**Kick-off: cooling fan for spindle motors**

Machine-tool builders run spindle motors slowly under full load, when a fan on the spindle's own shaft moves too little air. They need a separately powered axial fan that cools the motor at any spindle speed.

**Air and power**
- At least 1,000 m³/h in free air, blown away from the mounting bracket.
- 230 V, 50 Hz, single phase, 100 W at most, continuous duty in air up to 40 °C.
- A jammed fan must not overheat, and must restart by itself once it is free and cool.

**Fitting**
- It runs in the host's cowl, bore 240 mm, which is also its guard.
- Four M4 screws on a 58 mm circle hold it. They reach 5 mm into the fan. The bracket has a 30 mm clear hole in the middle.
- No more than 110 mm deep in front of the bracket; no more than 2.5 kg.
- The shaft lies level, or the fan hangs below its bracket.

**Supply**
- The host's terminal box is 300 mm away along the cable's route. It has a 2 A fuse, a switch and 60 x 60 x 100 mm of free room.
- An electrician must be able to change the cable without opening the motor. The cable must hold a 60 N pull.

**Environment and life**
- Coolant spray and fine chips: IP44. Protective earth is required.
- 30,000 hours without regreasing.
- Balance grade G6.3, since vibration marks the workpiece.

**Volume and making**
- 50,000 a year.
- We are a fan and small-motor maker with machining, moulding, presswork, winding and assembly. Our suppliers cover castings, forgings, extrusions, rubber, springs, heat treatment, coating, cable and standard parts.

---

**What the cowl and bracket leave us**

A 232 mm impeller leaves 4 mm to the 240 mm cowl. Round a 92 mm hub it sweeps 0.0356 m², so 1,000 m³/h needs 7.8 m/s. The load cases are 0.4 N m of motor torque, 10 N of air thrust toward the bracket, a jammed rotor, a pull on the cable, and heat.

**1. Put the motor inside the hub**

With an ordinary motor and the impeller ahead of it, about 73 mm of motor (30 of core, 29 of end turns, 14 of bearings) plus 44 mm of blades makes 117 mm, over the 110 allowed. So the stator stands still in the middle, and a bell-shaped rotor turns round it and carries the blades. The fan is 90 mm deep.

**2. Two poles and a run capacitor**

- At 2,550 rpm and 88 mm mean radius, blades pitched at 29.5° advance 13.3 m/s, well over 7.8. Four poles would halve that: 850 m³/h even without losses.
- The impeller needs about 0.2 N m x 267 rad/s = 53 W. A shaded-pole motor at 30% efficiency would draw 177 W. Two windings a quarter turn apart, one fed through 3 µF, should draw 90 W. The capacitor goes in the host's box.
- Each of 16 slots holds 320 wires of 0.265 mm.

**3. Press the blades, don't cast them**

Blades cast with the bell would raise the die's projected area about fivefold. Instead, seven blades, a flat ring and a collar are pressed from one 1.2 mm S355 sheet. Round reliefs of 5.6 mm end the cuts at the roots. Root stress at speed is estimated at 190 MPa, still to be tested.

The collar is at least 0.035 mm tight on the 92 mm rotor stack. That gives 80 MPa of hoop stress and about 2 MPa of pressure over 9 mm of length: some 24 N m at a friction of 0.1, against 0.4.

**4. One casting makes cage and bell**

A380 aluminium is cast through 22 closed slots in the rotor stack and round a grooved brass bush. It forms the bars, both end rings and the bell. Bars skewed by one stator slot even out the torque. The air gap is 0.3 mm a side, so stack and shaft seat are bored in one chucking after casting. Holes in 22 pockets end on the stack and take balancing weights.

**5. Hold the stator by a narrow middle**

A tube holding both 22 mm bearings would need about a 26 mm bore in the stack. The yoke would shrink to 5.5 mm and carry 0.45 mWb / (5.5 x 30 mm²) = 2.7 T, far into saturation. A 14 mm bore leaves 11.5 mm and 1.3 T.

So a stepped steel bushing is pressed through the flange into the stack, and its lip traps the flange. The rear bearing sits in the flange, and the front one in a collar moulded on the stator's insulation. The bushing is 0.03 mm tight in the flange, 0.015 at worst. Warmed by 78 K, the aluminium gives up 14.5 x 10⁻⁵ x 78 = 0.011 of that.

**6. No end play**

A spring between bush and front inner ring pushes the rotor forward, and a retaining ring draws on the rear inner ring. At 5.3 N/mm and 6.2 mm of compression it gives 33 N, so 23 N remain against the full thrust.

**7. Keep live wire from a spinning bell**

PBT lines the slots. Aramid papers part the windings, and aramid wedges close the slots. Snap-on nylon covers enclose the end turns. A 130 °C protector is buried in the main winding, which heats when the rotor is blocked. It closes again by itself.

**8. Spray at the running joint**

A rubbing seal would wear and take power. The flange's skirt instead laps 4 mm over the rotor's rear end ring with a 0.7 mm gap. Two drains in the nose empty the bell when the fan hangs down. Open 3 mm holes would narrow only to 2.6 mm and admit a 1 mm probe, so each is cast blind and three 0.8 mm holes are drilled through its 1 mm floor.

**9. A cable that can be changed**

Three tabs stand in a wiring room behind the motor, under a cover with three screws. The cover clamps the 5.4 mm jacket to 4.4 mm. The live cores are cut 25 mm (black), 29 mm (blue) and 35 mm (brown) long, so the shortest reaches only the nearest tab and only the longest the farthest. The earth core lies in a loose bight, to go taut last.

**Making**

- Impeller: blanked, pressed, trimmed, sized and coated; one thickness, no undercuts.
- Stacks: stamped 0.5 mm laminations, interlocked; fitting rounds ground, but the rotor's bore cut after casting.
- Bell and flange: die-cast with draft; seats machined, and the bell's drains drilled.
- Bush, bushing and shaft: turned; bushing and shaft ground.
- Insulation: moulded on the stack, its bearing seat then bored.
- Covers and cap: two-plate moulds. The rear winding cover is moulded round stamped brass lugs.
- Papers and wedges die-cut; grommet moulded in EPDM; spring coiled.
- Bought: two 608 bearings, DIN 6799 ring, screws, washer, protector, plugs, earth terminal, labelled cable.

**Assembly**

1. Mould the insulation on the stator stack. Wind the main winding, add protector and papers, wind the auxiliary one, slide in the wedges.
2. Join the leads, varnish, snap on the front cover, solder the lugs, snap on the rear cover.
3. Set the flange against the stack and press the bushing through. Press in both bearings.
4. Cast and bore the rotor and drill its drains; press in the shaft, press on the impeller, balance.
5. Add the spring, slide the rotor in, fit retaining ring and cap.
6. Fit plugs, earth terminal, grommet and jacket; screw on the cover. Test earth, insulation, current and direction.

**Check against the brief**

- Flow: to be tested; about 1,350 m³/h estimated. Direction is away from the bracket, checked on every fan.
- Power: to be tested; 230 V x 0.39 A = 90 VA at most.
- 40 °C air, continuous duty: to be tested. The moulded collar alone would lose its 0.1 mm grip on the front bearing at about 70 K of warming. The baked winding round it must hold it, and a heat run must show that.
- Jam and restart: to be tested.
- Cowl: met, 4 mm clear. A hard push on a tip bends a blade.
- Depth: met, 90 mm. The cap, 27 mm across, stands 2 mm into the bracket's hole.
- Screws: met, four M4 on 58 mm, threads 7 mm deep.
- Mass: about 2.2 kg estimated, inside 2.5; to be weighed.
- Mounting positions: met with the shaft level, with drainage at the labyrinth. Hanging down is to be tested, as the nose must drain through its 0.8 mm holes.
- IP44: met for solid bodies, as the labyrinth's 0.7 mm gap and the drains' 0.8 mm holes both stop a 1 mm probe. Chips may clog such fine holes, and surface tension may hold water over them, so drainage has to be tested. Water is to be tested.
- Earth: met for flange and stator. For the rotor it is to be tested: only the rear bearing earths it, so it relies on the insulation round the windings.
- Cable: met for reach, as the jacket runs 365 mm from the flange's rim, and for changing it, with the fan off its bracket. The 60 N pull is to be tested. Brown carries line, blue neutral and black the capacitor's current, since an electrician would take a blue line core for neutral. A label at the cable's host end, on spare cables too, gives each core its place: brown on the fused and switched line, blue on neutral, the 3 µF, 450 V capacitor between black and blue, green-yellow on earth. The capacitor bears 0.32 A / (314/s x 3 µF) = 340 V, so one made for 250 V could fail. The usual size for 450 V, about 30 mm across and 60 mm long, fits the box's 60 x 60 x 100 mm. The installer must tie the cable clear of the blades, and the label says so.
- 30,000 hours: to be tested; the bearings are shielded and greased for life.
- G6.3: to be tested. The weight holes serve one plane; the second has no pockets of its own. Before release, the rotor's rear end ring must get holes for weights, or a zone to drill away, which the model lacks.
- Volume: to be tested in a pilot run; the processes suit 50,000 a year.

design.py (build123d, millimetres) builds the pieces and their assembly, and ends with product, the parts list, where each made piece names the folder of its shop programs. Its other words: bodies: what moves as one, the first standing still; joins: how the copies of a body hold; joints: a tree, each at 0 in the pose drawn; after: joints that move first; cables: drawn only; order: each copy with the way it comes from, and how far; show: about six seconds of the product at work; stands: false if it is held, hung or bolted down; mounted: what a wall, door or bench holds; along: threaded on before the wire is fixed; part_of: the larger machine; in_place: wound, tied or threaded where it sits; yearly: how many are made in a year; spec: the ratings, loads, sizes and flows of such a product; harnesses: wires and cables with their ends, holds and runs, cut to length; tolerances: datums, sizes and fits that matter, by piece. Part 1 of 2:

FILE: design.py
"""Seven-blade axial fan for a spindle motor's cowl: 230 V capacitor motor with an external rotor."""
from functools import cache
from math import cos, hypot, radians, sin, tan, tanh

from build123d import *

# The motor's axis is z, which runs from the mounting face toward the front. Profiles are (r, z).

# Motor
AXIS_HEIGHT = 114
VOLTS, HZ, WATTS = 230, 50, 90  # 0.2 N m at about 2550 rpm, with a run capacitor of 3 uF
TURNS, WIRE = 320, 0.265  # in each slot of both windings
STACK_AT, STACK_L = 35, 30  # rear face of both stacks from the mounting face, and their length
ROTOR_D, STATOR_D, AIR_GAP = 92, 68, 0.3
ROTOR_BORE = STATOR_D + 2 * AIR_GAP
BARS, BAR_W, BAR_T, BAR_R = 22, 7, 2.6, 36.4  # squirrel cage, shallow to leave the flux a yoke behind it

# Impeller, z from the middle of its flat ring
SHEET = 1.2
BLADES, BLADE_TURN = 7, -13.5
RING_AT, RING_R = 15, 52.5  # from the stack's rear face
COLLAR_H, COLLAR_BEND, COLLAR_FIT, COLLAR_STOCK = 12.5, 4, 0.1, 0.1
PITCH, PITCH_LINE, CAMBER_R = 29.5, 11, 400  # the blade crosses the ring's plane this far off its centre line
RAMP, RAMP_BEND, TWIST = 1.1, 2.5, 4  # the ramps from ring to blade: slope, rounding, and the rise over which the root twists
FRONT_EDGE = [(42, 30.5), (46, 28.7), (52, 30.2), (62, 33), (82, 37), (108.5, 38)]
TIP_R, TIP_CORNER = 116, 2
REAR_EDGE = [(107, -38.5), (87, -23.3), (68.5, -14.3), (54, -10.7)]
RELIEF_AT, RELIEF_D = (54, -11), 5.6

# Rotor bell, z from the stack's rear face
NOSE, NOSE_R = 54, 16.5
SHOULDER, SHOULDER_R, SHOULDER_ROUND = 48, 32.5, 5
RIM, RIM_R, END_RING_R = 37, 44, 44.3
TRUING_STOCK, BORE_RUN_OUT = 0.3, 0.5  # the air gap is bored after the casting, and the cut runs out in it
BELL_INSIDE = [(ROTOR_BORE / 2 - TRUING_STOCK, STACK_L), (33.2, 45), (NOSE_R, 51.3), (10.3, 51.3), (10, 45.5)]
BELL_ROUNDS = [(BELL_INSIDE[1], 3.4), (BELL_INSIDE[3], 0.8)]
REAR_RING = [(34.6, 0), (END_RING_R, 0), (44.1, -3.5), (41.2, -3.5), (40.9, -9), (35.2, -9)]
POCKETS, POCKET_TURN, POCKET_R, POCKET_FLOOR = 22, 8, 38.5, 37.5
POCKET_W, POCKET_MOUTH, POCKET_DRAFT, POCKET_ROUND = 7, 8.8, 3, 0.6
WEIGHT_HOLE_D, WEIGHT_HOLE_DRAFT, WEIGHT_HOLE_LEAD = 4.5, 3.5, 0.3  # for balancing weights; they end on the stack
BOSSES, BOSS_R, BOSS_D, BOSS_H, BOSS_HOLE_D, BOSS_HOLE_DEPTH = 6, 12.7, 6, 0.5, 3, 2.2
BOSS_HOLE_DRAFT, DRAINS = 4, 2  # two of the holes drain the bell when it hangs down
DRAIN_HOLES, DRAIN_HOLE_D, DRAIN_HOLE_AT = 3, 0.8, 0.75  # drilled through each drain's floor, too fine for a 1 mm probe
BEAD_W, BEAD_H = 1.1, 0.4  # round the bush; wide enough to fill

# Hub bush, shaft and bearings
BUSH_D, BUSH_L, BUSH_PROUD, BUSH_CHAMFER = 15.5, 10, 1, 0.3
BUSH_GROOVE_D, BUSH_GROOVE_AT, BUSH_GROOVE_W = 13, 3.5, 3  # with a knurl behind it, keys the bush in the casting
SHAFT_D, SHAFT_PLAY, SHAFT_FIT, SHAFT_CHAMFER, SHAFT_TAIL, CENTRE_MARK = 8, 0.01, 0.03, 0.6, 2.7, 0.6
KNURL_L = 6  # the shaft's band of straight knurl
BEARING_D, BEARING_W, INNER_RING_D, OUTER_RING_BORE = 22, 7, 12.5, 13.1  # 608-2Z C3
CLIP_GROOVE_D, CLIP_T, CLIP_D, CLIP_GROOVE_W = 6, 0.7, 12, 0.75  # DIN 6799 size 6
SPRING_D, SPRING_WIRE, SPRING_COILS, SPRING_FREE = 11.5, 1.1, 2.5, 13

# Stator
SLOTS, SLOT_ROOT, SLOT_TOP, SLOT_MOUTH, TOOTH_W = 16, 18.5, 32, 3.4, 3.6
LINER, LINER_DRAFT, LINER_END, WIRE_GAP, PLATE_T, PLATE_D, PLATE_HOLE = 1, 0.55, 33.8, 1.6, 1.2, 66, 19.5
WEDGE_L, WEDGE_W, WEDGE_T = 36, 6, 0.5
PAPER_T, PAPER_ARC, NOTCH_ARC, SLEEVE_SEAM = 0.3, 92, 88, 0.5  # arcs and seam in degrees
# The windings' ends: 640 enamelled wires, 44 mm2, pass each side of a ring and fill under 60% of it
HEAD_H, HEAD_R, HEAD_SPLIT, HEAD_STEP, HEAD_ROUND, PHASE_ARC = 13.5, 29, 19, 5, 4, 86
SOCKET_D, SOCKET_H, SOCKET_DRAFT, SOCKET_FIT, SOCKET_LEAD = 26.4, 16.8, 1, 0.1, 0.4  # the insulation's collars; the front one holds a bearing
FINGERS, FINGER_TURN, FINGER_R, FINGER_T, FINGER_W, FINGER_H, FINGER_FOOT, BARB, BARB_AT = 4, 45, 30.8, 1, 4, 11.5, 0.25, 0.55, 9
COVER_R, COVER_H, COVER_WALL, COVER_DRAFT, COVER_ROUND, COVER_HOLE, COVER_LAP, COVER_LIP_W = 31.3, 17, 1.2, 2, 1.2, 23.2, 2.5, 0.9
COVER_KNEE, COVER_DROP, LATCH_WINDOW, LATCH_PLAY = 18, 4.8, (2.6, 5), 0.2  # the front cover's roof drops from that radius, as the bell does
LUG_X, LUG_PITCH, LUG_T, LUG_CORNER, LUG_PAD = 21.5, 7, 0.8, 0.4, (6.4, 2.6)
LUG_SLANT = 35  # a flag's wire leaves in the plane of its tab: each plug points past its neighbour, toward the cable
TAB_W, TAB_L, TAB_HOLE_D, TAB_HOLE_AT = 2.8, 7, 1.2, 1.6  # DIN 46244 tab 2.8 x 0.8, with its detent hole
LUG_SHOULDER_W, LUG_SHOULDER_L, LUG_ROOT_L, LUG_FOOT_L = 4.6, 1.2, 3, 3.5
PLUG, PLUG_REACH, PLUG_WIRE_AT, BARREL_D = (3.4, 5.4, 7.7), 5.5, 6, 3.2  # the cover lies 0.5 over the plugs and keeps them on
PROTECTOR, PROTECTOR_X, PROTECTOR_PITCH = (2.4, 5.4, 13.5), -16.1, 3  # flush with the end turns, so that its leads have room to bend
BUSHING_D, BUSHING_L, BUSHING_STEP_D, BUSHING_STEP_L = 14, 52, 14.5, 20  # the stack's seat passes freely through the flange's
BUSHING_FIT, BUSHING_BORE, BUSHING_LEAD, LIP_D, LIP_T = 0.02, 10, 1, 17.5, 1.2
BUSHING_STEP_FIT = 0.03  # tighter in the flange, whose aluminium grows away from the steel when it is warm

# Flange and wiring room, z from the mounting face, cable toward +y
FLANGE_TURN = -17
FLANGE_D, FLANGE_WALL, FLOOR, DRAFT, ROOT_ROUND = 80, 2.5, 10.5, 2, 0.7
MOUNT_PCD, MOUNT_THREAD, MOUNT_DEPTH, MOUNT_BOSS_D, MOUNT_SHOULDER_D = 58, 4, 7, 8.5, 11  # 4 x M4 on 58
HUB_D, HUB_AT, SEAT_FIT, SEAT_CHAMFER, RECESS_D, LIP_SEAT = 28, 3.5, 0.01, 0.4, 18.5, 12.2  # bearing seat 22 M7
NECK = [(11.1, 14.5), (10.5, STACK_AT - 2.2), (9.6, STACK_AT - 1.5), (9.5, STACK_AT)]  # its tip bears on the stack
SKIRT = [(43.5, 15.5), (43.9, 30), (41.8, 30), (41.2, 16.5)]  # laps over the rotor's rear ring, 0.7 clear of it
WINDOW, WINDOW_ROUND, WINDOW_PLAY = (11, 25), 3, 0.3
CABLE_D, CABLE_Z, CABLE_PINCH = 5.4, 6.4, 0.5  # four cores of 0.5 mm2 in the 0.6 jacket that mains needs
CLAMP_Y, CLAMP_W, CLAMP_SEAT_R, CLAMP_GAP, JAW_T = 29, 9, 3.4, 1, 1.5  # saddle and jaw close round the jacket and stay this gap apart
LID_D, LID_AT, LID_T, LID_LIP, LID_LIP_W, LID_PLAY = 79.4, 2.3, 2, 1.5, 1.2, 0.3
LID_SCREWS, LID_THREAD, LID_SCREW_L, LID_BOSS_D, LID_PAD = [(-10, CLAMP_Y), (10, CLAMP_Y), (0, -CLAMP_Y)], 3, 8, 7, 0.7
EARTH_AT, EARTH_SEAT, EARTH_THREAD, EARTH_SCREW_L, EARTH_BOSS_D = (-25, 0), 7.2, 4, 6, 9
TERMINAL_T, TERMINAL_L, TERMINAL_TURN, WASHER_T = 0.8, 10, 135, 0.5
STOP_D, STOP_AT, STOP_H = 2.5, (-3.2, 8), 5  # the earth terminal's barrel bears on this peg as its screw is tightened
CAP_D, CAP_PROUD, CAP_WALL, CAP_BRIM_D = 27, 2, 1.2, 30
NOTCH_W, SLEEVE_L, SLEEVE_D = 9, 9, 7.6
GROMMET_W, GROMMET_NECK, GROMMET_L, GROMMET_LIP, GROMMET_BORE, GROMMET_SQUEEZE = 13, 10.6, 7, 1.8, 4.8, 1.2

# Wiring
CABLE_BEND, CABLE_LEAN = 49, 14  # the cable turns upright as it leaves the grommet's sleeve
CABLE_L, TAIL_L, TAIL_FAN = 450, 85, 6  # from the flange's rim to the tips; the free cores, and the angle between them
JACKET_PAST, SLEEVE_Y = 5, 46  # the jacket ends this far beyond the clamp; where the grommet's sleeve grips it
LEAD_R, LEAD_LIFT, LEAD_BEND = 25, 1.5, 2.8  # the stator's leads lie between the rear end turns and their cover
SPLICE_AT, SPLICE_L = (17.5, 100), 18  # radius and angle of the windings' common point, and the length of its sleeve
LINE_AMPS, MAIN_AMPS, AUXILIARY_AMPS = 0.39, 0.23, 0.32

# Worked out
SKEW = 360 / SLOTS  # of the cage
COLLAR_R = (ROTOR_D - COLLAR_FIT) / 2
FRONT_BEARING = STACK_AT + STACK_L + PLATE_T
BUSH_AT = NOSE + BUSH_PROUD - BUSH_L
SPRING_AT = FRONT_BEARING + BEARING_W
SPRING_L = STACK_AT + BUSH_AT - SPRING_AT
SHAFT_AT = HUB_AT - SHAFT_TAIL
SHAFT_L = STACK_AT + BUSH_AT + BUSH_L - SHAFT_AT
GROOVE_AT = HUB_AT - CLIP_GROOVE_W - SHAFT_AT
FLOOR_TOP = FLOOR + FLANGE_WALL
HEAD_TOP = STACK_AT - PLATE_T - HEAD_H
BLOCK_TOP = STACK_AT - PLATE_T - FLOOR  # of the rear cover's terminal block
LUG_YS = (-LUG_PITCH, 0, LUG_PITCH)  # U1, U2, Z
LUG_ROOTS = [Pos(LUG_X, -y, BLOCK_TOP) * Rot(0, 0, -LUG_SLANT) for y in LUG_YS]  # on the rear cover
LUG_SEATS = [root * Plane.YZ.offset(-LUG_T / 2).location for root in LUG_ROOTS]
PLUG_SEATS = [Pos(LUG_X, y, FLOOR) * Rot(0, 0, LUG_SLANT) for y in LUG_YS]
TERMINAL_SEAT = Pos(*EARTH_AT, EARTH_SEAT - TERMINAL_T) * Rot(0, 0, TERMINAL_TURN)
PROTECTOR_SEAT = Pos(PROTECTOR_X, 0, -STACK_L / 2 - PLATE_T - HEAD_H)  # from the stack's middle
MOUNTS = [(MOUNT_PCD / 2 * cos(radians(a)), MOUNT_PCD / 2 * sin(radians(a))) for a in range(45, 360, 90)]
BASE, TOP = (Align.CENTER, Align.CENTER, Align.MIN), (Align.CENTER, Align.CENTER, Align.MAX)


def lean(height, angle=DRAFT):
    """How far a drafted wall moves over that height."""
    return height * tan(radians(angle))


def revolved(profile, rounds=()):
    """A profile turned about z; rounds: (corner, radius)."""
    with BuildPart() as body:
        with BuildSketch(Plane.XZ) as section:
            Polygon(*profile, align=None)
            for corner, radius in rounds:
                fillet(section.vertices().sort_by_distance(corner)[0], radius)
        revolve(axis=Axis.Z)
    return body.part


def peg(d, z0, z1, angle=DRAFT):
    """A drafted boss or core pin: d across at its tip z0, wider toward z1."""
    return revolved([(0, z0), (d / 2, z0), (d / 2 + lean(abs(z1 - z0), angle), z1), (0, z1)])


def ring(outside, bore, height):
    """A plain ring that stands on z = 0."""
    with BuildPart() as body:
        Cylinder(outside / 2, height, align=BASE)
        Hole(bore / 2)
    return body.part


# ---------------------------------------------------------------- rotor
def blade_height(x, y):
    """The middle of the sheet: a pitched, cambered blade that ramps to the flat ring, softly in front, with a crease behind."""
    pitched = lean(y - PITCH_LINE, PITCH) + (y * y - PITCH_LINE**2) / (2 * CAMBER_R)
    ramp = RAMP * (hypot(hypot(x, y) - RING_R, RAMP_BEND) - RAMP_BEND)
    n = 5.5 - 2 * tanh(pitched / TWIST)
    return pitched * ramp / (abs(pitched)**n + ramp**n + TWIST**n) ** (1 / n)


@cache
def blade_skin(offset):
    """The surface that lies offset from the middle of the sheet, a little larger than one blade."""
    def point(r, a):
        x, y, step = r * cos(radians(a)), r * sin(radians(a)), 0.01
        z = blade_height(x, y)
        return x, y, z + offset * hypot(blade_height(x + step, y) - z, blade_height(x, y + step) - z, step) / step
    radii = [RING_R + i * (i + 13) / 12 for i in range(-1, 23)]
    return Face.make_surface_from_array_of_points([[point(r, a) for a in range(-30, 43, 3)] for r in radii], tol=1e-5, min_deg=3)


def blade_plan():
    """One blade, seen along the axis."""
    with BuildSketch() as plan:
        with BuildLine():
            Spline(*FRONT_EDGE)
            ThreePointArc(FRONT_EDGE[-1], (TIP_R, 0), REAR_EDGE[0])
            Spline(*REAR_EDGE)
            Polyline(REAR_EDGE[-1], (0, 0), FRONT_EDGE[0])
        make_face()
        fillet(plan.vertices().sort_by(Axis.X)[-2:], TIP_CORNER)
        Circle(RING_R, mode=Mode.SUBTRACT)
    return plan.sketch


@cache
def make_impeller():
    """One pressed sheet: seven blades on a flat ring, and the collar that grips the rotor stack."""
    with BuildPart() as blade:
        extrude(blade_plan(), amount=40, both=True)
        for side in (1, -1):
            add(Solid.extrude(blade_skin(side * SHEET / 2), (0, 0, side * 80)), mode=Mode.SUBTRACT)
    r, t = COLLAR_R - COLLAR_STOCK, SHEET / 2
    corners = [(r, -t), (RING_R, -t), (RING_R, t), (r + SHEET, t), (r + SHEET, COLLAR_H), (r, COLLAR_H)]
    hub = revolved(corners, [(corners[0], COLLAR_BEND + SHEET), (corners[3], COLLAR_BEND)]) - Cylinder(COLLAR_R, 2 * COLLAR_H)
    with BuildPart() as impeller:
        add(hub.fuse(*[place * blade.part for place in PolarLocations(0, BLADES)], tol=0.001))
        with PolarLocations(0, BLADES), Locations(RELIEF_AT):
            Cylinder(RELIEF_D / 2, 30, mode=Mode.SUBTRACT)
    return impeller.part


@cache
def cage_bars():
    """Skewed by one stator slot; they end between the holes for the weights."""
    with BuildSketch() as section, Locations((BAR_R, 0)):
        SlotOverall(BAR_W, BAR_T, rotation=90)
    bar = Solid.extrude_linear_with_rotation(section.face(), (0, 0, 0), (0, 0, STACK_L), SKEW)
    return [Rot(0, 0, (n + 0.5) * 360 / BARS - SKEW) * bar for n in range(BARS)]


@cache
def make_rotor_stack(inside=0.0, outside=0.0):
    """Laminations with closed slots for the cage, and that much stock on the rounds."""
    bars = cage_bars()
    with BuildPart() as stack:
        add(ring(ROTOR_D + 2 * outside, ROTOR_BORE - 2 * inside, STACK_L))
        add(bars, mode=Mode.SUBTRACT)
    return stack.part


@cache
def make_hub_bush(bore=SHAFT_D):
    with BuildPart() as bush:
        Cylinder(BUSH_D / 2, BUSH_L, align=BASE)
        chamfer(bush.edges().sort_by(Axis.Z)[-1], BUSH_CHAMFER)
        Hole(bore / 2)
        chamfer(bush.edges().filter_by(GeomType.CIRCLE).group_by(SortBy.RADIUS)[0], BUSH_CHAMFER)
        with Locations((0, 0, BUSH_GROOVE_AT)):
            add(ring(BUSH_D + 1, BUSH_GROOVE_D, BUSH_GROOVE_W), mode=Mode.SUBTRACT)
    return bush.part


def bell_room(stock=0.0):
    """The inside of the rotor, with that much stock in the air gap's bore."""
    with BuildPart() as room:
        add(revolved([(0, STACK_L), *BELL_INSIDE, (0, BELL_INSIDE[-1][1])], BELL_ROUNDS))
        Cylinder(ROTOR_BORE / 2 - stock, STACK_L + BORE_RUN_OUT, align=BASE)
    return room.part


@cache
def make_rotor_bell(stock=0.0):
    """Bell, cage bars and both end rings: one casting, through the stack and round the bush; stock: what is left in its bore."""
    bead, bars, bush = BUSH_D / 2 + BEAD_W, cage_bars(), make_hub_bush()
    outside = [(0, NOSE + BEAD_H), (bead - lean(BEAD_H, 10), NOSE + BEAD_H), (bead, NOSE), (NOSE_R, NOSE),
               (SHOULDER_R, SHOULDER), (RIM_R, RIM), (END_RING_R, STACK_L), (0, STACK_L)]
    with BuildPart() as pocket:
        for z in (POCKET_FLOOR, NOSE):
            grow = lean(z - POCKET_FLOOR, POCKET_DRAFT)
            with BuildSketch(Plane.XY.offset(z)):
                with BuildLine():
                    end = CenterArc((POCKET_R, 0), POCKET_W / 2 + grow, 97, 166)
                    Polyline(end @ 1, (RIM_R + 1, -POCKET_MOUTH / 2 - grow), (RIM_R + 1, POCKET_MOUTH / 2 + grow), end @ 0)
                make_face()
        loft(ruled=True)
        fillet(pocket.faces().sort_by(Axis.Z)[0].edges(), POCKET_ROUND)
        with Locations((POCKET_R, 0, POCKET_FLOOR)):
            r, depth = WEIGHT_HOLE_D / 2, POCKET_FLOOR - STACK_L
            add(revolved([(0, 0), (r + WEIGHT_HOLE_LEAD, 0), (r, -WEIGHT_HOLE_LEAD), (r - lean(depth, WEIGHT_HOLE_DRAFT), -depth), (0, -depth)]))
    with BuildPart() as bell:
        add(revolved(outside, [((SHOULDER_R, SHOULDER), SHOULDER_ROUND)]))
        add(bell_room(stock), mode=Mode.SUBTRACT)
        with PolarLocations(0, POCKETS):
            add(pocket.part, mode=Mode.SUBTRACT)
        with Locations((0, 0, NOSE + BOSS_H)):
            with PolarLocations(BOSS_R, BOSSES):
                add(peg(BOSS_D, 0, -BOSS_H, 10))
            with PolarLocations(BOSS_R, BOSSES):
                Cone(BOSS_HOLE_D / 2 - lean(BOSS_HOLE_DEPTH, BOSS_HOLE_DRAFT), BOSS_HOLE_D / 2, BOSS_HOLE_DEPTH, align=TOP, mode=Mode.SUBTRACT)
            if not stock:  # drilled after the casting
                with PolarLocations(BOSS_R, DRAINS), PolarLocations(DRAIN_HOLE_AT, DRAIN_HOLES):
                    Cylinder(DRAIN_HOLE_D / 2, NOSE + BOSS_H - BELL_INSIDE[2][1] + 1, align=TOP, mode=Mode.SUBTRACT)
        with Locations((0, 0, BUSH_AT)):
            add(bush, mode=Mode.SUBTRACT)
            Cylinder(SHAFT_D / 2 + 1, BUSH_L, align=BASE, mode=Mode.SUBTRACT)
        add(bars)
        add(revolved(REAR_RING))
    return bell.part


def make_shaft():
    """Slides in both bearings; the front end, a ground pilot with a knurl behind it, is a press fit in the bush."""
    with BuildPart() as shaft:
        Cylinder((SHAFT_D - SHAFT_PLAY) / 2, SHAFT_L, align=BASE)
        with Locations((0, 0, SHAFT_L)):
            Cylinder((SHAFT_D + SHAFT_FIT) / 2, BUSH_L, align=TOP)
        chamfer(shaft.edges().group_by(Axis.Z)[0] + shaft.edges().group_by(Axis.Z)[-1], SHAFT_CHAMFER)
        with Locations((0, 0, GROOVE_AT)):
            add(ring(SHAFT_D + 1, CLIP_GROOVE_D, CLIP_GROOVE_W), mode=Mode.SUBTRACT)
        with Locations((0, 0, SHAFT_L)):
            Cone(0, CENTRE_MARK, CENTRE_MARK, align=TOP, mode=Mode.SUBTRACT)
    return shaft.part


def make_preload_spring():
    return ring(SPRING_D, SPRING_D - 2 * SPRING_WIRE, SPRING_L)


# ---------------------------------------------------------------- stator
def slot_outline(inset=0.0, mouth=0.0):
    """A stator slot along +x between parallel teeth, less inset all round; with a mouth of that width if given."""
    half = radians(180 / SLOTS)
    side = [(x, x * tan(half) - (TOOTH_W / 2 + inset) / cos(half)) for x in (SLOT_ROOT + inset, SLOT_TOP - inset)]
    if mouth:
        side += [(SLOT_TOP - inset, mouth / 2), (STATOR_D / 2 + 1, mouth / 2)]
    return [(x, -y) for x, y in side] + side[::-1]


SLOT_WAIST = LINER + lean(STACK_L / 2 + PLATE_T, LINER_DRAFT)
WEDGE_R = SLOT_TOP - SLOT_WAIST - WEDGE_T  # where the wires end


@cache
def make_stator_stack(stock=0.0):
    """Laminations with slots that open outward; stock: what is left on the rounds for grinding."""
    with BuildPart() as stack:
        with BuildSketch():
            Circle(STATOR_D / 2 + stock)
            Circle(BUSHING_D / 2 - stock, mode=Mode.SUBTRACT)
            with PolarLocations(0, SLOTS, 180 / SLOTS):
                Polygon(*slot_outline(mouth=SLOT_MOUTH), align=None, mode=Mode.SUBTRACT)
        extrude(amount=STACK_L)
    return stack.part


@cache
def make_insulation():
    """Liners for the slots and their mouths, end plates, collars and latch fingers, moulded on the stack. z = 0 is the stack's middle."""
    face, plate = STACK_L / 2, STACK_L / 2 + PLATE_T
    seat = (BEARING_D - SOCKET_FIT) / 2
    with BuildPart() as wire_room:
        for z, inset in ((0, SLOT_WAIST), (plate, LINER)):
            with BuildSketch(Plane.XY.offset(z)):
                Polygon(*slot_outline(inset, WIRE_GAP + 2 * (SLOT_WAIST - inset)), align=None)
        loft(ruled=True)
    with BuildPart() as finger:
        with BuildSketch(Plane.XZ):
            with Locations((FINGER_R, plate)):
                Polygon((-FINGER_T - 0.2, 0), (FINGER_FOOT, 0), (0, 2 * FINGER_FOOT), (0, BARB_AT), (BARB, BARB_AT), (BARB, BARB_AT + 0.6),
                        (-0.2, FINGER_H), (-FINGER_T, FINGER_H), align=None)
        extrude(amount=FINGER_W / 2, both=True)
    with BuildPart() as insulation:
        with BuildSketch():
            with PolarLocations(0, SLOTS, 180 / SLOTS):
                Polygon(*slot_outline(mouth=SLOT_MOUTH), align=None)
        extrude(amount=face)
        Cone(LINER_END, LINER_END - lean(face, LINER_DRAFT), face, align=BASE, mode=Mode.INTERSECT)
        add(revolved([(PLATE_HOLE / 2, face), (PLATE_D / 2, face), (PLATE_D / 2, plate), (SOCKET_D / 2, plate), (SOCKET_D / 2 - lean(SOCKET_H, SOCKET_DRAFT), plate + SOCKET_H),
                      (seat + SOCKET_LEAD, plate + SOCKET_H), (seat, plate + BEARING_W), (seat, plate), (PLATE_HOLE / 2, plate)]))
        with PolarLocations(0, SLOTS, 180 / SLOTS):
            add(wire_room.part, mode=Mode.SUBTRACT)
        with PolarLocations(0, FINGERS):
            add(finger.part)
        mirror(about=Plane.XY)
    return insulation.part


def sector(inside, outside, height, arc):
    """A piece of a ring that stands on z = 0, about +x."""
    with BuildPart() as body:
        with BuildSketch(Plane.XZ.rotated((0, 0, -arc / 2))), Locations((inside, 0)):
            Rectangle(outside - inside, height, align=Align.MIN)
        revolve(axis=Axis.Z, revolution_arc=arc)
    return body.part


def winding(turn, inside, outside, under, shoulder, draft=0):
    """The room that one phase fills: two groups of slots, a pad over each group, and a ring of end turns that clears the other phase."""
    plate = STACK_L / 2 + PLATE_T
    corners = [(inside, plate + under), (outside, plate + under), (outside, plate + HEAD_H), (inside - lean(HEAD_H, draft), plate + HEAD_H)]
    with BuildSketch() as wires:
        Polygon(*slot_outline(SLOT_WAIST), align=None)
        Rectangle(2 * WEDGE_R, STATOR_D, mode=Mode.INTERSECT)
    with BuildPart() as coil:
        with BuildSketch():
            with PolarLocations(0, 2, turn), PolarLocations(0, SLOTS // 4, 180 / SLOTS - 45, 90):
                add(wires.sketch)
        extrude(amount=plate)
        with Locations((0, 0, plate)), PolarLocations(0, 2, turn):
            add(sector(inside, HEAD_R, max(under, HEAD_STEP), PHASE_ARC))
        add(revolved(corners, [(corners[2], shoulder), (corners[3], 1)]))
        mirror(about=Plane.XY)
    return coil.part


def make_main_winding():
    """The protector is buried in the middle of a slot group, where the end turns part."""
    with BuildPart() as main:
        add(winding(0, SOCKET_D / 2, HEAD_SPLIT, 0, 1, SOCKET_DRAFT))
        with Locations(PROTECTOR_SEAT):
            add(make_thermal_protector(), mode=Mode.SUBTRACT)
    return main.part


def make_auxiliary_winding():
    return winding(90, HEAD_SPLIT + PAPER_T, HEAD_R, HEAD_STEP + PAPER_T, HEAD_ROUND)


def make_phase_sleeve():
    """A strip round the main winding's end ring, notched over its two pads."""
    with BuildPart() as sleeve:
        add(sector(HEAD_SPLIT, HEAD_SPLIT + PAPER_T, HEAD_H, 360 - SLEEVE_SEAM))
        with PolarLocations(0, 2):
            add(sector(SOCKET_D / 2, HEAD_R, HEAD_STEP, NOTCH_ARC), mode=Mode.SUBTRACT)
    return sleeve.part


def make_phase_paper():
    """Lies on each pad of the main winding, where the auxiliary one crosses it; a fifth lies under the lugs' solder joints."""
    return sector(HEAD_SPLIT + PAPER_T, HEAD_R, PAPER_T, PAPER_ARC)


def make_slot_wedge():
    """Slides in over the wires, under the liner's lips."""
    with BuildPart() as wedge:
        Box(WEDGE_W, WEDGE_L, WEDGE_T, align=BASE)
    return wedge.part


def cover_shape(drop, wall=0.0):
    """A winding cover's inside, or with a wall its outside; its roof drops that far toward the rim."""
    rim, top = COVER_H + wall - drop, COVER_H + wall
    corner = (COVER_R + wall - lean(rim, COVER_DRAFT), rim - wall * drop / (COVER_R - COVER_KNEE))
    return revolved([(0, 0), (COVER_R + wall, 0), corner, (COVER_KNEE + wall / 2, top), (0, top)], [(corner, COVER_ROUND + wall)])


def winding_cover(drop):
    """A cup over the end turns, with a lip that laps round the collar; the fingers' barbs catch in its four windows."""
    r, tip, grow = SOCKET_D / 2, COVER_H - COVER_LAP, lean(COVER_LAP)
    with BuildPart() as cover:
        add(cover_shape(drop, COVER_WALL))
        add(cover_shape(drop), mode=Mode.SUBTRACT)
        add(revolved([(r, tip), (r + COVER_LIP_W, tip), (r + COVER_LIP_W + grow, COVER_H), (r - grow, COVER_H)]))
        Hole(COVER_HOLE / 2)
        with BuildSketch(Plane.XY.offset(BARB_AT - LATCH_PLAY)):
            with PolarLocations(FINGER_R + BARB, FINGERS, FINGER_TURN):
                Rectangle(*LATCH_WINDOW)
        extrude(amount=COVER_H, taper=-DRAFT, mode=Mode.SUBTRACT)
    return cover.part


def make_front_cover():
    return winding_cover(COVER_DROP)


def terminal_block(inset=0.0):
    """The rear cover's block, or with an inset the hollow in it."""
    inside = WINDOW_PLAY + inset
    with BuildPart() as block:
        with BuildSketch(Plane.XY.offset(BLOCK_TOP - inset)), Locations((LUG_X, 0)):
            RectangleRounded(*(size - 2 * inside for size in WINDOW), WINDOW_ROUND - inside)
        extrude(amount=COVER_H - BLOCK_TOP + inset, taper=-1)
    return block.part


def make_rear_cover():
    """Moulded round the three lugs. Its hollow block takes their solder joints, shuts the flange's window and sets the stator's angle."""
    lug = make_contact_lug()
    with BuildPart() as cover:
        add(winding_cover(0))
        add(terminal_block())
        add(terminal_block(COVER_WALL), mode=Mode.SUBTRACT)
        with BuildSketch(*LUG_ROOTS):
            SlotOverall(*LUG_PAD, rotation=90)
        extrude(amount=-LUG_ROOT_L)
        with Locations(*LUG_SEATS):
            add(lug, mode=Mode.SUBTRACT)
    return cover.part


LUG_END, LUG_SHOULDER_AT = -LUG_ROOT_L - LUG_FOOT_L, -(LUG_ROOT_L + LUG_SHOULDER_L) / 2
LUG_SIDE = [(TAB_W / 2, LUG_END), (TAB_W / 2, LUG_SHOULDER_AT), (LUG_SHOULDER_W / 2, LUG_SHOULDER_AT),
            (LUG_SHOULDER_W / 2, LUG_SHOULDER_AT + LUG_SHOULDER_L), (TAB_W / 2, LUG_SHOULDER_AT + LUG_SHOULDER_L),
            (TAB_W / 2, TAB_L - 0.6), (TAB_W / 2 - 0.5, TAB_L)]
LUG_OUTLINE = [(-x, y) for x, y in LUG_SIDE[::-1]] + LUG_SIDE
LUG_HOLES = [(0, TAB_L - TAB_HOLE_AT), (0, LUG_END + TAB_HOLE_AT)]


@cache
def make_contact_lug():
    """A solder foot with an eye for the lead, a shoulder that locks it in the cover both ways, and from y = 0 the tab."""
    with BuildPart() as lug:
        with BuildSketch() as outline:
            Polygon(*LUG_OUTLINE, align=None)
            fillet(outline.vertices(), LUG_CORNER)
            with Locations(*LUG_HOLES):
                Circle(TAB_HOLE_D / 2, mode=Mode.SUBTRACT)
        extrude(amount=LUG_T)
    return lug.part


def bushing_seats(stock=0.0):
    """From the plain end to the lip: the stack's seat and the flange's, each behind a lead-in."""
    small, large = [d / 2 + stock for d in (BUSHING_D + BUSHING_FIT, BUSHING_STEP_D + BUSHING_STEP_FIT)]
    return [(2 * small - large, BUSHING_L), (small, BUSHING_L - BUSHING_LEAD), (small, BUSHING_STEP_L + BUSHING_LEAD), (large, BUSHING_STEP_L), (large, 0)]


def make_stator_bushing():
    """z = 0 is the face of the lip that bears on the flange."""
    return revolved([*bushing_seats(), (LIP_D / 2, 0), (LIP_D / 2, -LIP_T), (BUSHING_BORE / 2, -LIP_T), (BUSHING_BORE / 2, BUSHING_L)])


# ---------------------------------------------------------------- flange and wiring room
def cable_seat(side):
    """The round seat in the flange's saddle (side 1) or the cover's jaw (-1); each presses into the jacket."""
    with BuildPart() as seat, Locations((0, CLAMP_Y, CABLE_Z + side * (CABLE_D / 2 - CABLE_PINCH - CLAMP_SEAT_R))):
        Cylinder(CLAMP_SEAT_R, CLAMP_W, rotation=(90, 0, 0))
    return seat.part


def flange_casting(bore, face=0.0):
    """The flange round a bore of that profile; face: stock on the mounting bosses."""
    r, wall = FLANGE_D / 2, lean(FLOOR - LID_AT)
    hub_root, wall_root = (HUB_D / 2 + lean(FLOOR - HUB_AT, 3), FLOOR), (r - FLANGE_WALL - wall, FLOOR)
    skirt_root = (r - 1.5, FLOOR_TOP)
    with BuildPart() as flange:
        add(revolved([*bore, (HUB_D / 2, HUB_AT), hub_root, wall_root, (r - FLANGE_WALL, LID_AT), (r - wall, LID_AT), (r, FLOOR + 0.5),
                      *SKIRT, skirt_root, (HUB_D / 2 - 1, FLOOR_TOP), *NECK], [(NECK[0], 2), (skirt_root, 2)]))
        with Locations(*MOUNTS):
            add(peg(MOUNT_BOSS_D, -face, LID_AT))
            add(peg(MOUNT_SHOULDER_D, LID_AT, FLOOR))  # the cover laps on it against splashes
        with Locations(*LID_SCREWS):
            add(peg(LID_BOSS_D, LID_AT + LID_PAD, FLOOR))
        with Locations(EARTH_AT):
            add(peg(EARTH_BOSS_D, EARTH_SEAT, FLOOR))
        with Locations(Location(EARTH_AT, TERMINAL_TURN)), Locations(STOP_AT):
            add(peg(STOP_D, FLOOR - STOP_H, FLOOR, 3))
        with BuildSketch(Plane.XY.offset(FLOOR)):  # saddle of the cable clamp
            with Locations((0, CLAMP_Y)):
                SlotOverall(CLAMP_W, FLANGE_WALL)
        extrude(amount=CABLE_Z + CLAMP_GAP / 2 - FLOOR, taper=4)
        add(cable_seat(1), mode=Mode.SUBTRACT)
        floor = flange.faces().filter_by(Plane.XY).filter_by_position(Axis.Z, FLOOR - 0.1, FLOOR + 0.1).sort_by(SortBy.AREA)[-1]
        fillet(floor.edges(), ROOT_ROUND)
        with BuildSketch(Plane.XY.offset(FLOOR)):  # notch for the grommet
            with Locations((0, r)):
                Rectangle(NOTCH_W, 4 * FLANGE_WALL)
        extrude(amount=-FLOOR, taper=-DRAFT, mode=Mode.SUBTRACT)
        with BuildSketch(Plane.XY.offset(FLOOR_TOP)):  # window for the terminal block
            with Locations((LUG_X, 0)):
                RectangleRounded(*WINDOW, WINDOW_ROUND)
        extrude(amount=-FLANGE_WALL, taper=-5, mode=Mode.SUBTRACT)
    return flange.part


SEAT_R = (BEARING_D - SEAT_FIT) / 2
FLANGE_BORE = [(BUSHING_STEP_D / 2, STACK_AT), (BUSHING_STEP_D / 2, LIP_SEAT), (RECESS_D / 2, LIP_SEAT), (RECESS_D / 2, HUB_AT + BEARING_W),
               (SEAT_R, HUB_AT + BEARING_W), (SEAT_R, HUB_AT + SEAT_CHAMFER), (SEAT_R + SEAT_CHAMFER, HUB_AT)]
LID_DEPTH = LID_SCREW_L - LID_T - LID_PAD + 1.2
TAPPED = [*[(at, 0, MOUNT_THREAD, MOUNT_DEPTH) for at in MOUNTS], *[(at, LID_AT + LID_PAD, LID_THREAD, LID_DEPTH) for at in LID_SCREWS]]
THREAD_PITCH = {3: 0.5, 4: 0.7}


def make_flange():
    with BuildPart() as flange:
        add(flange_casting(FLANGE_BORE))
        for at, z, d, depth in TAPPED:
            with Locations((*at, z)):
                Cylinder(d / 2, depth, align=BASE, mode=Mode.SUBTRACT)
                Cylinder((d - THREAD_PITCH[d]) / 2, depth + 2 * THREAD_PITCH[d], align=BASE, mode=Mode.SUBTRACT)
        with Locations(EARTH_AT):
            Hole(EARTH_THREAD / 2)
    return flange.part


def make_connection_cover():
    """Closes the wiring room, holds the cap down and clamps the cable. z = 0 is its inner face."""
    lip = FLANGE_D / 2 - FLANGE_WALL - LID_PLAY
    with BuildPart() as lid:
        with Locations((0, 0, -LID_T)):
            add(ring(LID_D, CAP_D + LID_PLAY, LID_T))
        add(ring(2 * lip, 2 * (lip - LID_LIP_W), LID_LIP))
        with Locations((0, lip, 0)):
            Box(GROMMET_W + 1, GROMMET_L, LID_LIP, align=BASE, mode=Mode.SUBTRACT)
        with Locations(*LID_SCREWS):
            Cylinder(LID_BOSS_D / 2 + 0.5, LID_PAD, align=BASE)
        with BuildSketch():  # jaw of the cable clamp
            with Locations((0, CLAMP_Y)):
                SlotOverall(CLAMP_W, JAW_T)
        extrude(amount=CABLE_Z - CLAMP_GAP / 2 - LID_AT, taper=1)
        add(Pos(0, 0, -LID_AT) * cable_seat(-1), mode=Mode.SUBTRACT)
        with Locations(*MOUNTS):
            Hole(MOUNT_BOSS_D / 2 + LID_PLAY)
        with Locations(*[Location((*at, -LID_T), (180, 0, 0)) for at in LID_SCREWS]):
            CounterSinkHole(LID_THREAD / 2 + 0.2, 1.12 * LID_THREAD, counter_sink_angle=90)  # ISO 10642
    return lid.part


def make_rear_cap():
    """A hat over the shaft's end, its brim between hub and cover. z = 0 is the brim's seat."""
    r, top, brim = CAP_D / 2, -HUB_AT - CAP_PROUD, LID_AT - HUB_AT
    corners = [(0, top), (r - 0.1, top), (r, brim), (CAP_BRIM_D / 2, brim), (CAP_BRIM_D / 2, 0), (r - CAP_WALL, 0), (r - CAP_WALL - 0.1, top + CAP_WALL), (0, top + CAP_WALL)]
    return revolved(corners, [(corners[1], 1.2), (corners[6], 0.5)])


def make_grommet():
    """Slides into the notch, grips the wall on both sides and the cable within. The origin is on the cable's axis, at the wall's outside."""
    r, low, high = FLANGE_D / 2, LID_AT - GROMMET_SQUEEZE - CABLE_Z, FLOOR - CABLE_Z
    wall = FLANGE_WALL + lean(FLOOR - LID_AT)
    with BuildSketch() as grooves:
        with Locations((0, -r)):
            Circle(r)
            Circle(r - wall, mode=Mode.SUBTRACT)
        Rectangle(GROMMET_NECK, FLANGE_D, mode=Mode.SUBTRACT)
    with BuildPart() as grommet:
        with BuildSketch(Plane.XY.offset(low)):
            with Locations((0, GROMMET_LIP - GROMMET_L / 2)):
                RectangleRounded(GROMMET_W, GROMMET_L, 0.6)
            add(grooves.sketch, mode=Mode.SUBTRACT)
        extrude(amount=high - low)
        with Locations(Location((0, GROMMET_LIP, 0), (-90, 0, 0))):
            Cone(SLEEVE_D / 2, SLEEVE_D / 2 - 0.4, SLEEVE_L, align=BASE)
            Hole(GROMMET_BORE / 2)
    return grommet.part


# ---------------------------------------------------------------- bought parts
def make_inner_ring():
    return ring(INNER_RING_D, SHAFT_D, BEARING_W)


def make_outer_ring():
    with BuildPart() as outer:
        add(ring(BEARING_D, OUTER_RING_BORE, BEARING_W))
        chamfer(outer.edges().filter_by(GeomType.CIRCLE).group_by(SortBy.RADIUS)[-1], 0.3)
    return outer.part


def make_retaining_ring():
    with BuildPart() as clip:
        with BuildSketch():
            Circle(CLIP_D / 2)
            Circle(CLIP_GROOVE_D / 2, mode=Mode.SUBTRACT)
            Rectangle(CLIP_D, 5.3, align=(Align.MIN, Align.CENTER), mode=Mode.SUBTRACT)
        extrude(amount=CLIP_T)
    return clip.part


def make_thermal_protector():
    with BuildPart() as protector:
        Box(*PROTECTOR, align=BASE)
        fillet(protector.edges().filter_by(Axis.Z), 0.6)
    return protector.part


def make_plug():
    """A flag receptacle for a DIN 46244 tab 2.8 x 0.8; its crimp barrel points along +y."""
    with BuildPart() as plug:
        Box(*PLUG, align=TOP)
        with Locations(Location((0, 0, -PLUG_WIRE_AT), (-90, 0, 0))):
            Cylinder(BARREL_D / 2, PLUG_REACH, align=BASE)
        Box(LUG_T - 0.04, TAB_W, TAB_L, align=TOP, mode=Mode.SUBTRACT)
    return plug.part


def make_earth_terminal():
    with BuildPart() as terminal:
        add(ring(8, 4.3, TERMINAL_T))
        with Locations((0, 3, 0)):
            Box(3, 4, TERMINAL_T, align=(Align.CENTER, Align.MIN, Align.MIN))
        with Locations(Location((0, TERMINAL_L, TERMINAL_T / 2), (-90, 0, 0))):
            Cylinder(BARREL_D / 2, 4, align=TOP)  # crimp barrel
    return terminal.part


def make_earth_washer():
    return ring(9, 4.3, WASHER_T)


def make_earth_screw():
    with BuildPart() as screw:
        add(revolved([(0, -EARTH_SCREW_L), (2, -EARTH_SCREW_L), (2, 0), (4, 0), (4, 1.4), (2.5, 3.1), (0, 3.1)]))
        with Locations((0, 0, 3.1)), PolarLocations(0, 2, 0, 180):
            Box(4.2, 0.9, 2, align=TOP, mode=Mode.SUBTRACT)
    return screw.part


def make_cover_screw():
    with BuildPart() as screw:
        add(revolved([(0, -LID_SCREW_L), (1.5, -LID_SCREW_L), (1.5, -1.86), (3.36, 0), (0, 0)]))
        with BuildSketch():
            RegularPolygon(1, 6, major_radius=False)
        extrude(amount=-1.3, mode=Mode.SUBTRACT)
    return screw.part

# ---------------------------------------------------------------- assembly
MOTOR = Location((0, 0, AXIS_HEIGHT), (90, 0, 0))
STATOR = MOTOR * Rot(0, 0, FLANGE_TURN)
ROTOR = MOTOR * Pos(0, 0, STACK_AT) * Rot(0, 0, POCKET_TURN)
MIDDLE = STATOR * Pos(0, 0, STACK_AT + STACK_L / 2)
FLIP = Rot(180, 0, 0)
FRONT_PLATE, REAR_PLATE = PLATES = STATOR * Pos(0, 0, FRONT_BEARING), STATOR * Pos(0, 0, STACK_AT - PLATE_T) * FLIP

if __name__ == "__main__":
    inner, outer, lug, plug, screw = make_inner_ring(), make_outer_ring(), make_contact_lug(), make_plug(), make_cover_screw()
    sleeve, paper, wedge = make_phase_sleeve(), make_phase_paper(), make_slot_wedge()
    assembly = Compound(children=[
        STATOR * make_flange(),  # Flange-1
        STATOR * Pos(0, 0, STACK_AT) * make_stator_stack(),  # Stator stack-1
        MIDDLE * Rot(0, 0, FINGER_TURN) * make_insulation(),  # Insulation-1
        MIDDLE * make_main_winding(),  # Main winding-1
        MIDDLE * make_auxiliary_winding(),  # Auxiliary winding-1
        *[plate * sleeve for plate in PLATES],  # Phase sleeve
        *[plate * Pos(0, 0, HEAD_STEP) * side * paper for plate in PLATES for side in PolarLocations(0, 2)],  # Phase paper
        REAR_PLATE * Pos(0, 0, HEAD_H) * paper,  # Phase paper-5
        *[MIDDLE * slot * Plane.YZ.location * wedge for slot in PolarLocations(WEDGE_R, SLOTS, 180 / SLOTS)],  # Slot wedge
        MIDDLE * PROTECTOR_SEAT * make_thermal_protector(),  # Thermal protector-1
        FRONT_PLATE * make_front_cover(),  # Front cover-1
        REAR_PLATE * make_rear_cover(),  # Rear cover-1
        *[REAR_PLATE * seat * lug for seat in LUG_SEATS],  # Contact lug
        STATOR * Pos(0, 0, LIP_SEAT) * make_stator_bushing(),  # Stator bushing-1
        *[MOTOR * Pos(0, 0, z) * outer for z in (HUB_AT, FRONT_BEARING)],  # Bearing outer ring
        *[MOTOR * Pos(0, 0, z) * inner for z in (HUB_AT, FRONT_BEARING)],  # Bearing inner ring
        ROTOR * make_rotor_stack(),  # Rotor stack-1
        ROTOR * Pos(0, 0, BUSH_AT) * make_hub_bush(),  # Hub bush-1
        ROTOR * make_rotor_bell(),  # Rotor bell-1
        MOTOR * Pos(0, 0, SHAFT_AT) * make_shaft(),  # Shaft-1
        MOTOR * Pos(0, 0, STACK_AT + RING_AT) * Rot(0, 0, BLADE_TURN) * make_impeller(),  # Impeller-1
        MOTOR * Pos(0, 0, SPRING_AT) * make_preload_spring(),  # Preload spring-1
        MOTOR * Pos(0, 0, HUB_AT - CLIP_T) * make_retaining_ring(),  # Retaining ring-1
        STATOR * Pos(0, 0, HUB_AT) * make_rear_cap(),  # Rear cap-1
        *[STATOR * seat * plug for seat in PLUG_SEATS],  # Plug
        STATOR * TERMINAL_SEAT * make_earth_terminal(),  # Earth terminal-1
        STATOR * Pos(*EARTH_AT, EARTH_SEAT - TERMINAL_T) * FLIP * make_earth_washer(),  # Earth washer-1
        STATOR * Pos(*EARTH_AT, EARTH_SEAT - TERMINAL_T - WASHER_T) * FLIP * make_earth_screw(),  # Earth screw-1
        STATOR * Pos(0, FLANGE_D / 2, CABLE_Z) * make_grommet(),  # Grommet-1
        STATOR * Pos(0, 0, LID_AT) * make_connection_cover(),  # Connection cover-1
        *[STATOR * Pos(*at, LID_AT - LID_T) * FLIP * screw for at in LID_SCREWS],  # Cover screw
    ])


def spot(x, y, z, seat=Pos()):
    """A point of the stator, or of a seat on it, in the product's frame."""
    return list((STATOR * seat * Pos(x, y, z)).position)


def way(x, y, z, seat=Pos()):
    """A direction, likewise."""
    return list((Vector(spot(x, y, z, seat)) - Vector(spot(0, 0, 0, seat))).normalized())


def led(*points):
    """Where the fitter leads a wire."""
    return [spot(*p) for p in points]


def on_head(r, angle, lift=LEAD_LIFT):
    """A point over the rear end turns."""
    return spot(r, 0, HEAD_TOP - lift, Rot(0, 0, angle))


def passing(r, angle, ahead=0.0):
    """A place that leads pass on their way round the end turns, or one that far ahead on its tangent."""
    turn = Rot(0, 0, angle)
    return {"at": spot(r, ahead, HEAD_TOP - LEAD_LIFT, turn), "along": way(0, 1, 0, turn)}


def winding_end(copy, r, angle):
    """A lead soldered to the enamelled wire; the joint is sleeved, tucked into the end turns and varnished with them."""
    return {"on": copy, "by": "solder", "at": on_head(r, angle, 0), "out": way(0, 2, -1, Rot(0, 0, angle))}


def protector_lead(side, lift=0.0):
    return spot(PROTECTOR_X, side * PROTECTOR_PITCH / 2, HEAD_TOP - lift)


def lug_eye(n, out):
    """One lead, hooked in a lug's eye and soldered."""
    return {"on": f"Contact lug-{n}", "by": "solder", "at": spot(0, 0, -LUG_HOLES[1][1], PLUG_SEATS[n - 1]), "out": way(*out)}


def flag(n):
    """One core, crimped in the plug on a lug's tab."""
    seat = PLUG_SEATS[n - 1]
    return {"on": f"Contact lug-{n}", "drawn": f"Plug-{n}", "by": f"flag {TAB_W}", "at": spot(0, PLUG_REACH, -PLUG_WIRE_AT, seat), "out": way(0, 1, 0, seat),
            "keyed": "by colour and length: black reaches only the nearest tab, and only brown reaches the farthest"}


def made(folder, material, finish):
    return {"folder": folder, "material": material, "finish": finish}


def fits(*seats):
    """The tolerances of a piece's round seats: (diameter, z, band on that diameter)."""
    return {"features": [{"at": [d / 2, 0, z], "size": band} for d, z, band in seats]}


FRONT, REAR = [0, -1, 0], [0, 1, 0]
INWARD = way(0, -1, 0)
HOST_END = Pos(0, CABLE_BEND, CABLE_Z) * Rot(0, 0, CABLE_LEAN) * Pos(0, CABLE_L - TAIL_L + FLANGE_D / 2 - CABLE_BEND)  # of the jacket
TAILS = [HOST_END * Rot(0, 0, (n - 1.5) * TAIL_FAN) for n in range(4)]
CORES = [("U1", "brown", LINE_AMPS), ("U2", "blue", MAIN_AMPS), ("Z", "black", AUXILIARY_AMPS), ("PE", "green-yellow", 0)]  # line, neutral, capacitor, earth
WEDGES = [f"Slot wedge-{n + 1}" for n in range(SLOTS)]

product = {
    "name": "Spindle motor cooling fan",
    "part_of": "spindle motor",
    "yearly": 50000,
    "pieces": {
        "Impeller": made("impeller", "structural steel S355", "#2e2d33 paint"),
        "Rotor bell": made("rotor_bell", "aluminium A380", "aluminium"),
        "Rotor stack": made("rotor_stack", "electrical steel M400-50A", "blackened steel"),
        "Hub bush": made("hub_bush", "brass C360", "brass"),
        "Shaft": made("shaft", "steel C45", "blackened steel"),
        "Preload spring": made("preload_spring", "spring steel", "steel"),
        "Stator stack": made("stator_stack", "electrical steel M400-50A", "steel"),
        "Insulation": made("insulation", "PBT-GF30 V0", "white plastic"),
        "Main winding": made("main_winding", "copper winding", "copper"),
        "Auxiliary winding": made("auxiliary_winding", "copper winding", "copper"),
        "Phase sleeve": made("phase_sleeve", "aramid paper", "#eee6cf plastic"),
        "Phase paper": made("phase_paper", "aramid paper", "#eee6cf plastic"),
        "Slot wedge": made("slot_wedge", "aramid paper", "#eee6cf plastic"),
        "Front cover": made("front_cover", "PA6-GF30 V0", "grey plastic"),
        "Rear cover": made("rear_cover", "PA6-GF30 V0", "grey plastic"),
        "Contact lug": made("contact_lug", "brass C260", "tin"),
        "Stator bushing": made("stator_bushing", "free-cutting steel 11SMnPb30", "steel"),
        "Flange": made("flange", "aluminium A380", "aluminium"),
        "Rear cap": made("rear_cap", "PA6-GF30 V0", "black plastic"),
        "Connection cover": made("connection_cover", "PA6-GF30 V0", "black plastic"),
        "Grommet": made("grommet", "rubber EPDM", "black rubber"),
        "Bearing outer ring": {"bought": "BEARING 608"},
        "Bearing inner ring": {"bought": "BEARING 608"},
        "Retaining ring": {"bought": "DIN6799 6"},
        "Earth screw": {"bought": "ISO7045 M4x6"},
        "Earth washer": {"bought": "DIN137 M4"},
        "Cover screw": {"bought": "ISO10642 M3x8"},
        "Thermal protector": {"bought": "bimetal thermal protector switch 250 V 2 A, opens at 130 C, with two red AWG24 PTFE leads 100 long", "finish": "white plastic", "grams": 1},
        "Plug": {"bought": "fully insulated crimp flag receptacle 2.8 x 0.8", "material": "brass", "finish": "red plastic", "grams": 0.6},
        "Earth terminal": {"bought": "crimp ring terminal M4", "material": "brass", "finish": "tin", "grams": 0.6},
    },
    "bodies": {
        "stator": ["Flange-1"],
        "rotor": ["Rotor bell-1", "Rotor stack-1", "Hub bush-1", "Shaft-1", "Impeller-1", "Preload spring-1", "Retaining ring-1", "Bearing inner ring-1", "Bearing inner ring-2"],
    },
    "joins": [
        ["Insulation-1", "Stator stack-1", "overmould"],
        ["Main winding-1", "Insulation-1", "glue"],
        ["Auxiliary winding-1", "Insulation-1", "glue"],
        ["Thermal protector-1", "Main winding-1", "glue"],
        *[[f"Phase sleeve-{n}", "Main winding-1", "glue"] for n in (1, 2)],
        *[[f"Phase paper-{n}", "Auxiliary winding-1", "glue"] for n in range(1, 6)],
        *[[wedge, "Insulation-1", "glue"] for wedge in WEDGES],
        ["Front cover-1", "Insulation-1", "snap"],
        ["Rear cover-1", "Insulation-1", "snap"],
        *[[f"Contact lug-{n}", "Rear cover-1", "overmould"] for n in (1, 2, 3)],
        *[[f"Plug-{n}", f"Contact lug-{n}", "press"] for n in (1, 2, 3)],  # the plugs' rolled edges spring on the tabs and pull off by hand
        ["Stator bushing-1", "Flange-1", "press"],
        ["Stator bushing-1", "Stator stack-1", "press"],
        # Light fits: spring and retaining ring keep both bearings on their shoulders. The moulded collar shields the front one from
        # the stack's heat; the main winding, wound tight on it and baked solid, hoops it when it is warm
        ["Bearing outer ring-1", "Flange-1", "press"],
        ["Bearing outer ring-2", "Insulation-1", "press"],
        ["Rotor bell-1", "Rotor stack-1", "overmould"],
        ["Rotor bell-1", "Hub bush-1", "overmould"],
        ["Shaft-1", "Hub bush-1", "press"],
        ["Impeller-1", "Rotor stack-1", "press"],
        *[[f"Cover screw-{n}", "Flange-1", "glue"] for n in (1, 2, 3)],  # thread locker on screwed joints
    ],
    # Press fits alone carry the motor on its flange and the impeller on its rotor
    "tolerances": {
        "Flange": fits((BUSHING_STEP_D, LIP_SEAT + BUSHING_STEP_L / 2, "JS7"), (2 * SEAT_R, HUB_AT + BEARING_W / 2, "JS7")),
        "Stator bushing": fits((BUSHING_STEP_D + BUSHING_STEP_FIT, BUSHING_STEP_L / 2, "js6"), (BUSHING_D + BUSHING_FIT, BUSHING_L - STACK_L / 2, "js6")),
        "Stator stack": fits((BUSHING_D, STACK_L / 2, "JS6")),
        "Rotor stack": fits((ROTOR_D, STACK_L / 2, "js6")),
        "Impeller": fits((2 * COLLAR_R, COLLAR_H - COLLAR_BEND, "H8")),
    },
    "joints": [{"name": "spin", "type": "hinge", "on": "stator", "moves": "rotor", "at": [0, -STACK_AT, AXIS_HEIGHT], "axis": REAR}],  # clockwise, seen on the rotor
    "harnesses": [
        # U1 goes through the protector to a crimped, sleeved splice that feeds both windings; the main one returns to U2, the auxiliary to Z.
        # The three leads go half round in a glass sleeve: long enough to be soldered to the lugs while the rear cover is held off
        {"name": "Stator leads", "after": "Phase paper-5",
         "ends": {"protector in": {"on": "Thermal protector-1", "by": "lead", "at": protector_lead(-1), "out": REAR},
                  "protector out": {"on": "Thermal protector-1", "by": "lead", "at": protector_lead(1), "out": REAR},
                  "common": {"by": "splice", **passing(*SPLICE_AT)},
                  "main start": winding_end("Main winding-1", 17, 30),
                  "main end": winding_end("Main winding-1", 18, 152),
                  "auxiliary start": winding_end("Auxiliary winding-1", 23, 50),
                  "auxiliary end": winding_end("Auxiliary winding-1", 24.5, 135),
                  "U1 lug": lug_eye(1, (-0.3, -1, 1)),
                  "U2 lug": lug_eye(2, (0.7, -0.7, 1)),
                  "Z lug": lug_eye(3, (1, -0.5, 1))},
         "holds": {"lead tape": {"by": "tape", "on": "Auxiliary winding-1", **passing(LEAD_R, 190)},  # glass cloth, baked in with the varnish
                   "splice tape": {"by": "tape", "on": "Auxiliary winding-1", **passing(*SPLICE_AT, SPLICE_L / 2)},
                   "breakout": passing(LEAD_R, 310)},
         "runs": [{"via": ["protector in", 20, protector_lead(-1, LEAD_BEND), on_head(22.5, 168, LEAD_BEND), on_head(26, 177, LEAD_BEND), "lead tape"], "dressed": True},
                  {"via": ["protector out", 18, protector_lead(1, LEAD_BEND), on_head(21, 140), "splice tape", SPLICE_L / 2, "common"], "dressed": True},
                  {"via": ["common", 24, on_head(22, 64), "main start"], "dressed": True},
                  {"via": ["common", 18, on_head(22, 64), "auxiliary start"], "dressed": True},
                  ["main end", 16, "lead tape"],
                  ["auxiliary end", 24, "lead tape"],
                  {"via": ["lead tape", 53, *[on_head(LEAD_R, angle) for angle in (220, 250, 280)], "breakout"], "cover": "white sleeve"},
                  ["breakout", 14, "U1 lug"],
                  ["breakout", 24, on_head(LEAD_R, 340), "U2 lug"],
                  ["breakout", 33, on_head(27, 335), on_head(27, 0), "Z lug"]],
         "wires": [["U1", "U1 lug.1", "protector in.1", "AWG24 PTFE red", LINE_AMPS],
                   ["COM", "protector out.1", "common.1", "AWG24 PTFE red", LINE_AMPS],
                   ["COM", "common.1", "main start.1", "AWG24 PTFE white", MAIN_AMPS],
                   ["COM", "common.1", "auxiliary start.1", "AWG24 PTFE white", AUXILIARY_AMPS],
                   ["U2", "main end.1", "U2 lug.1", "AWG24 PTFE blue", MAIN_AMPS],
                   ["Z", "auxiliary end.1", "Z lug.1", "AWG24 PTFE black", AUXILIARY_AMPS]]},
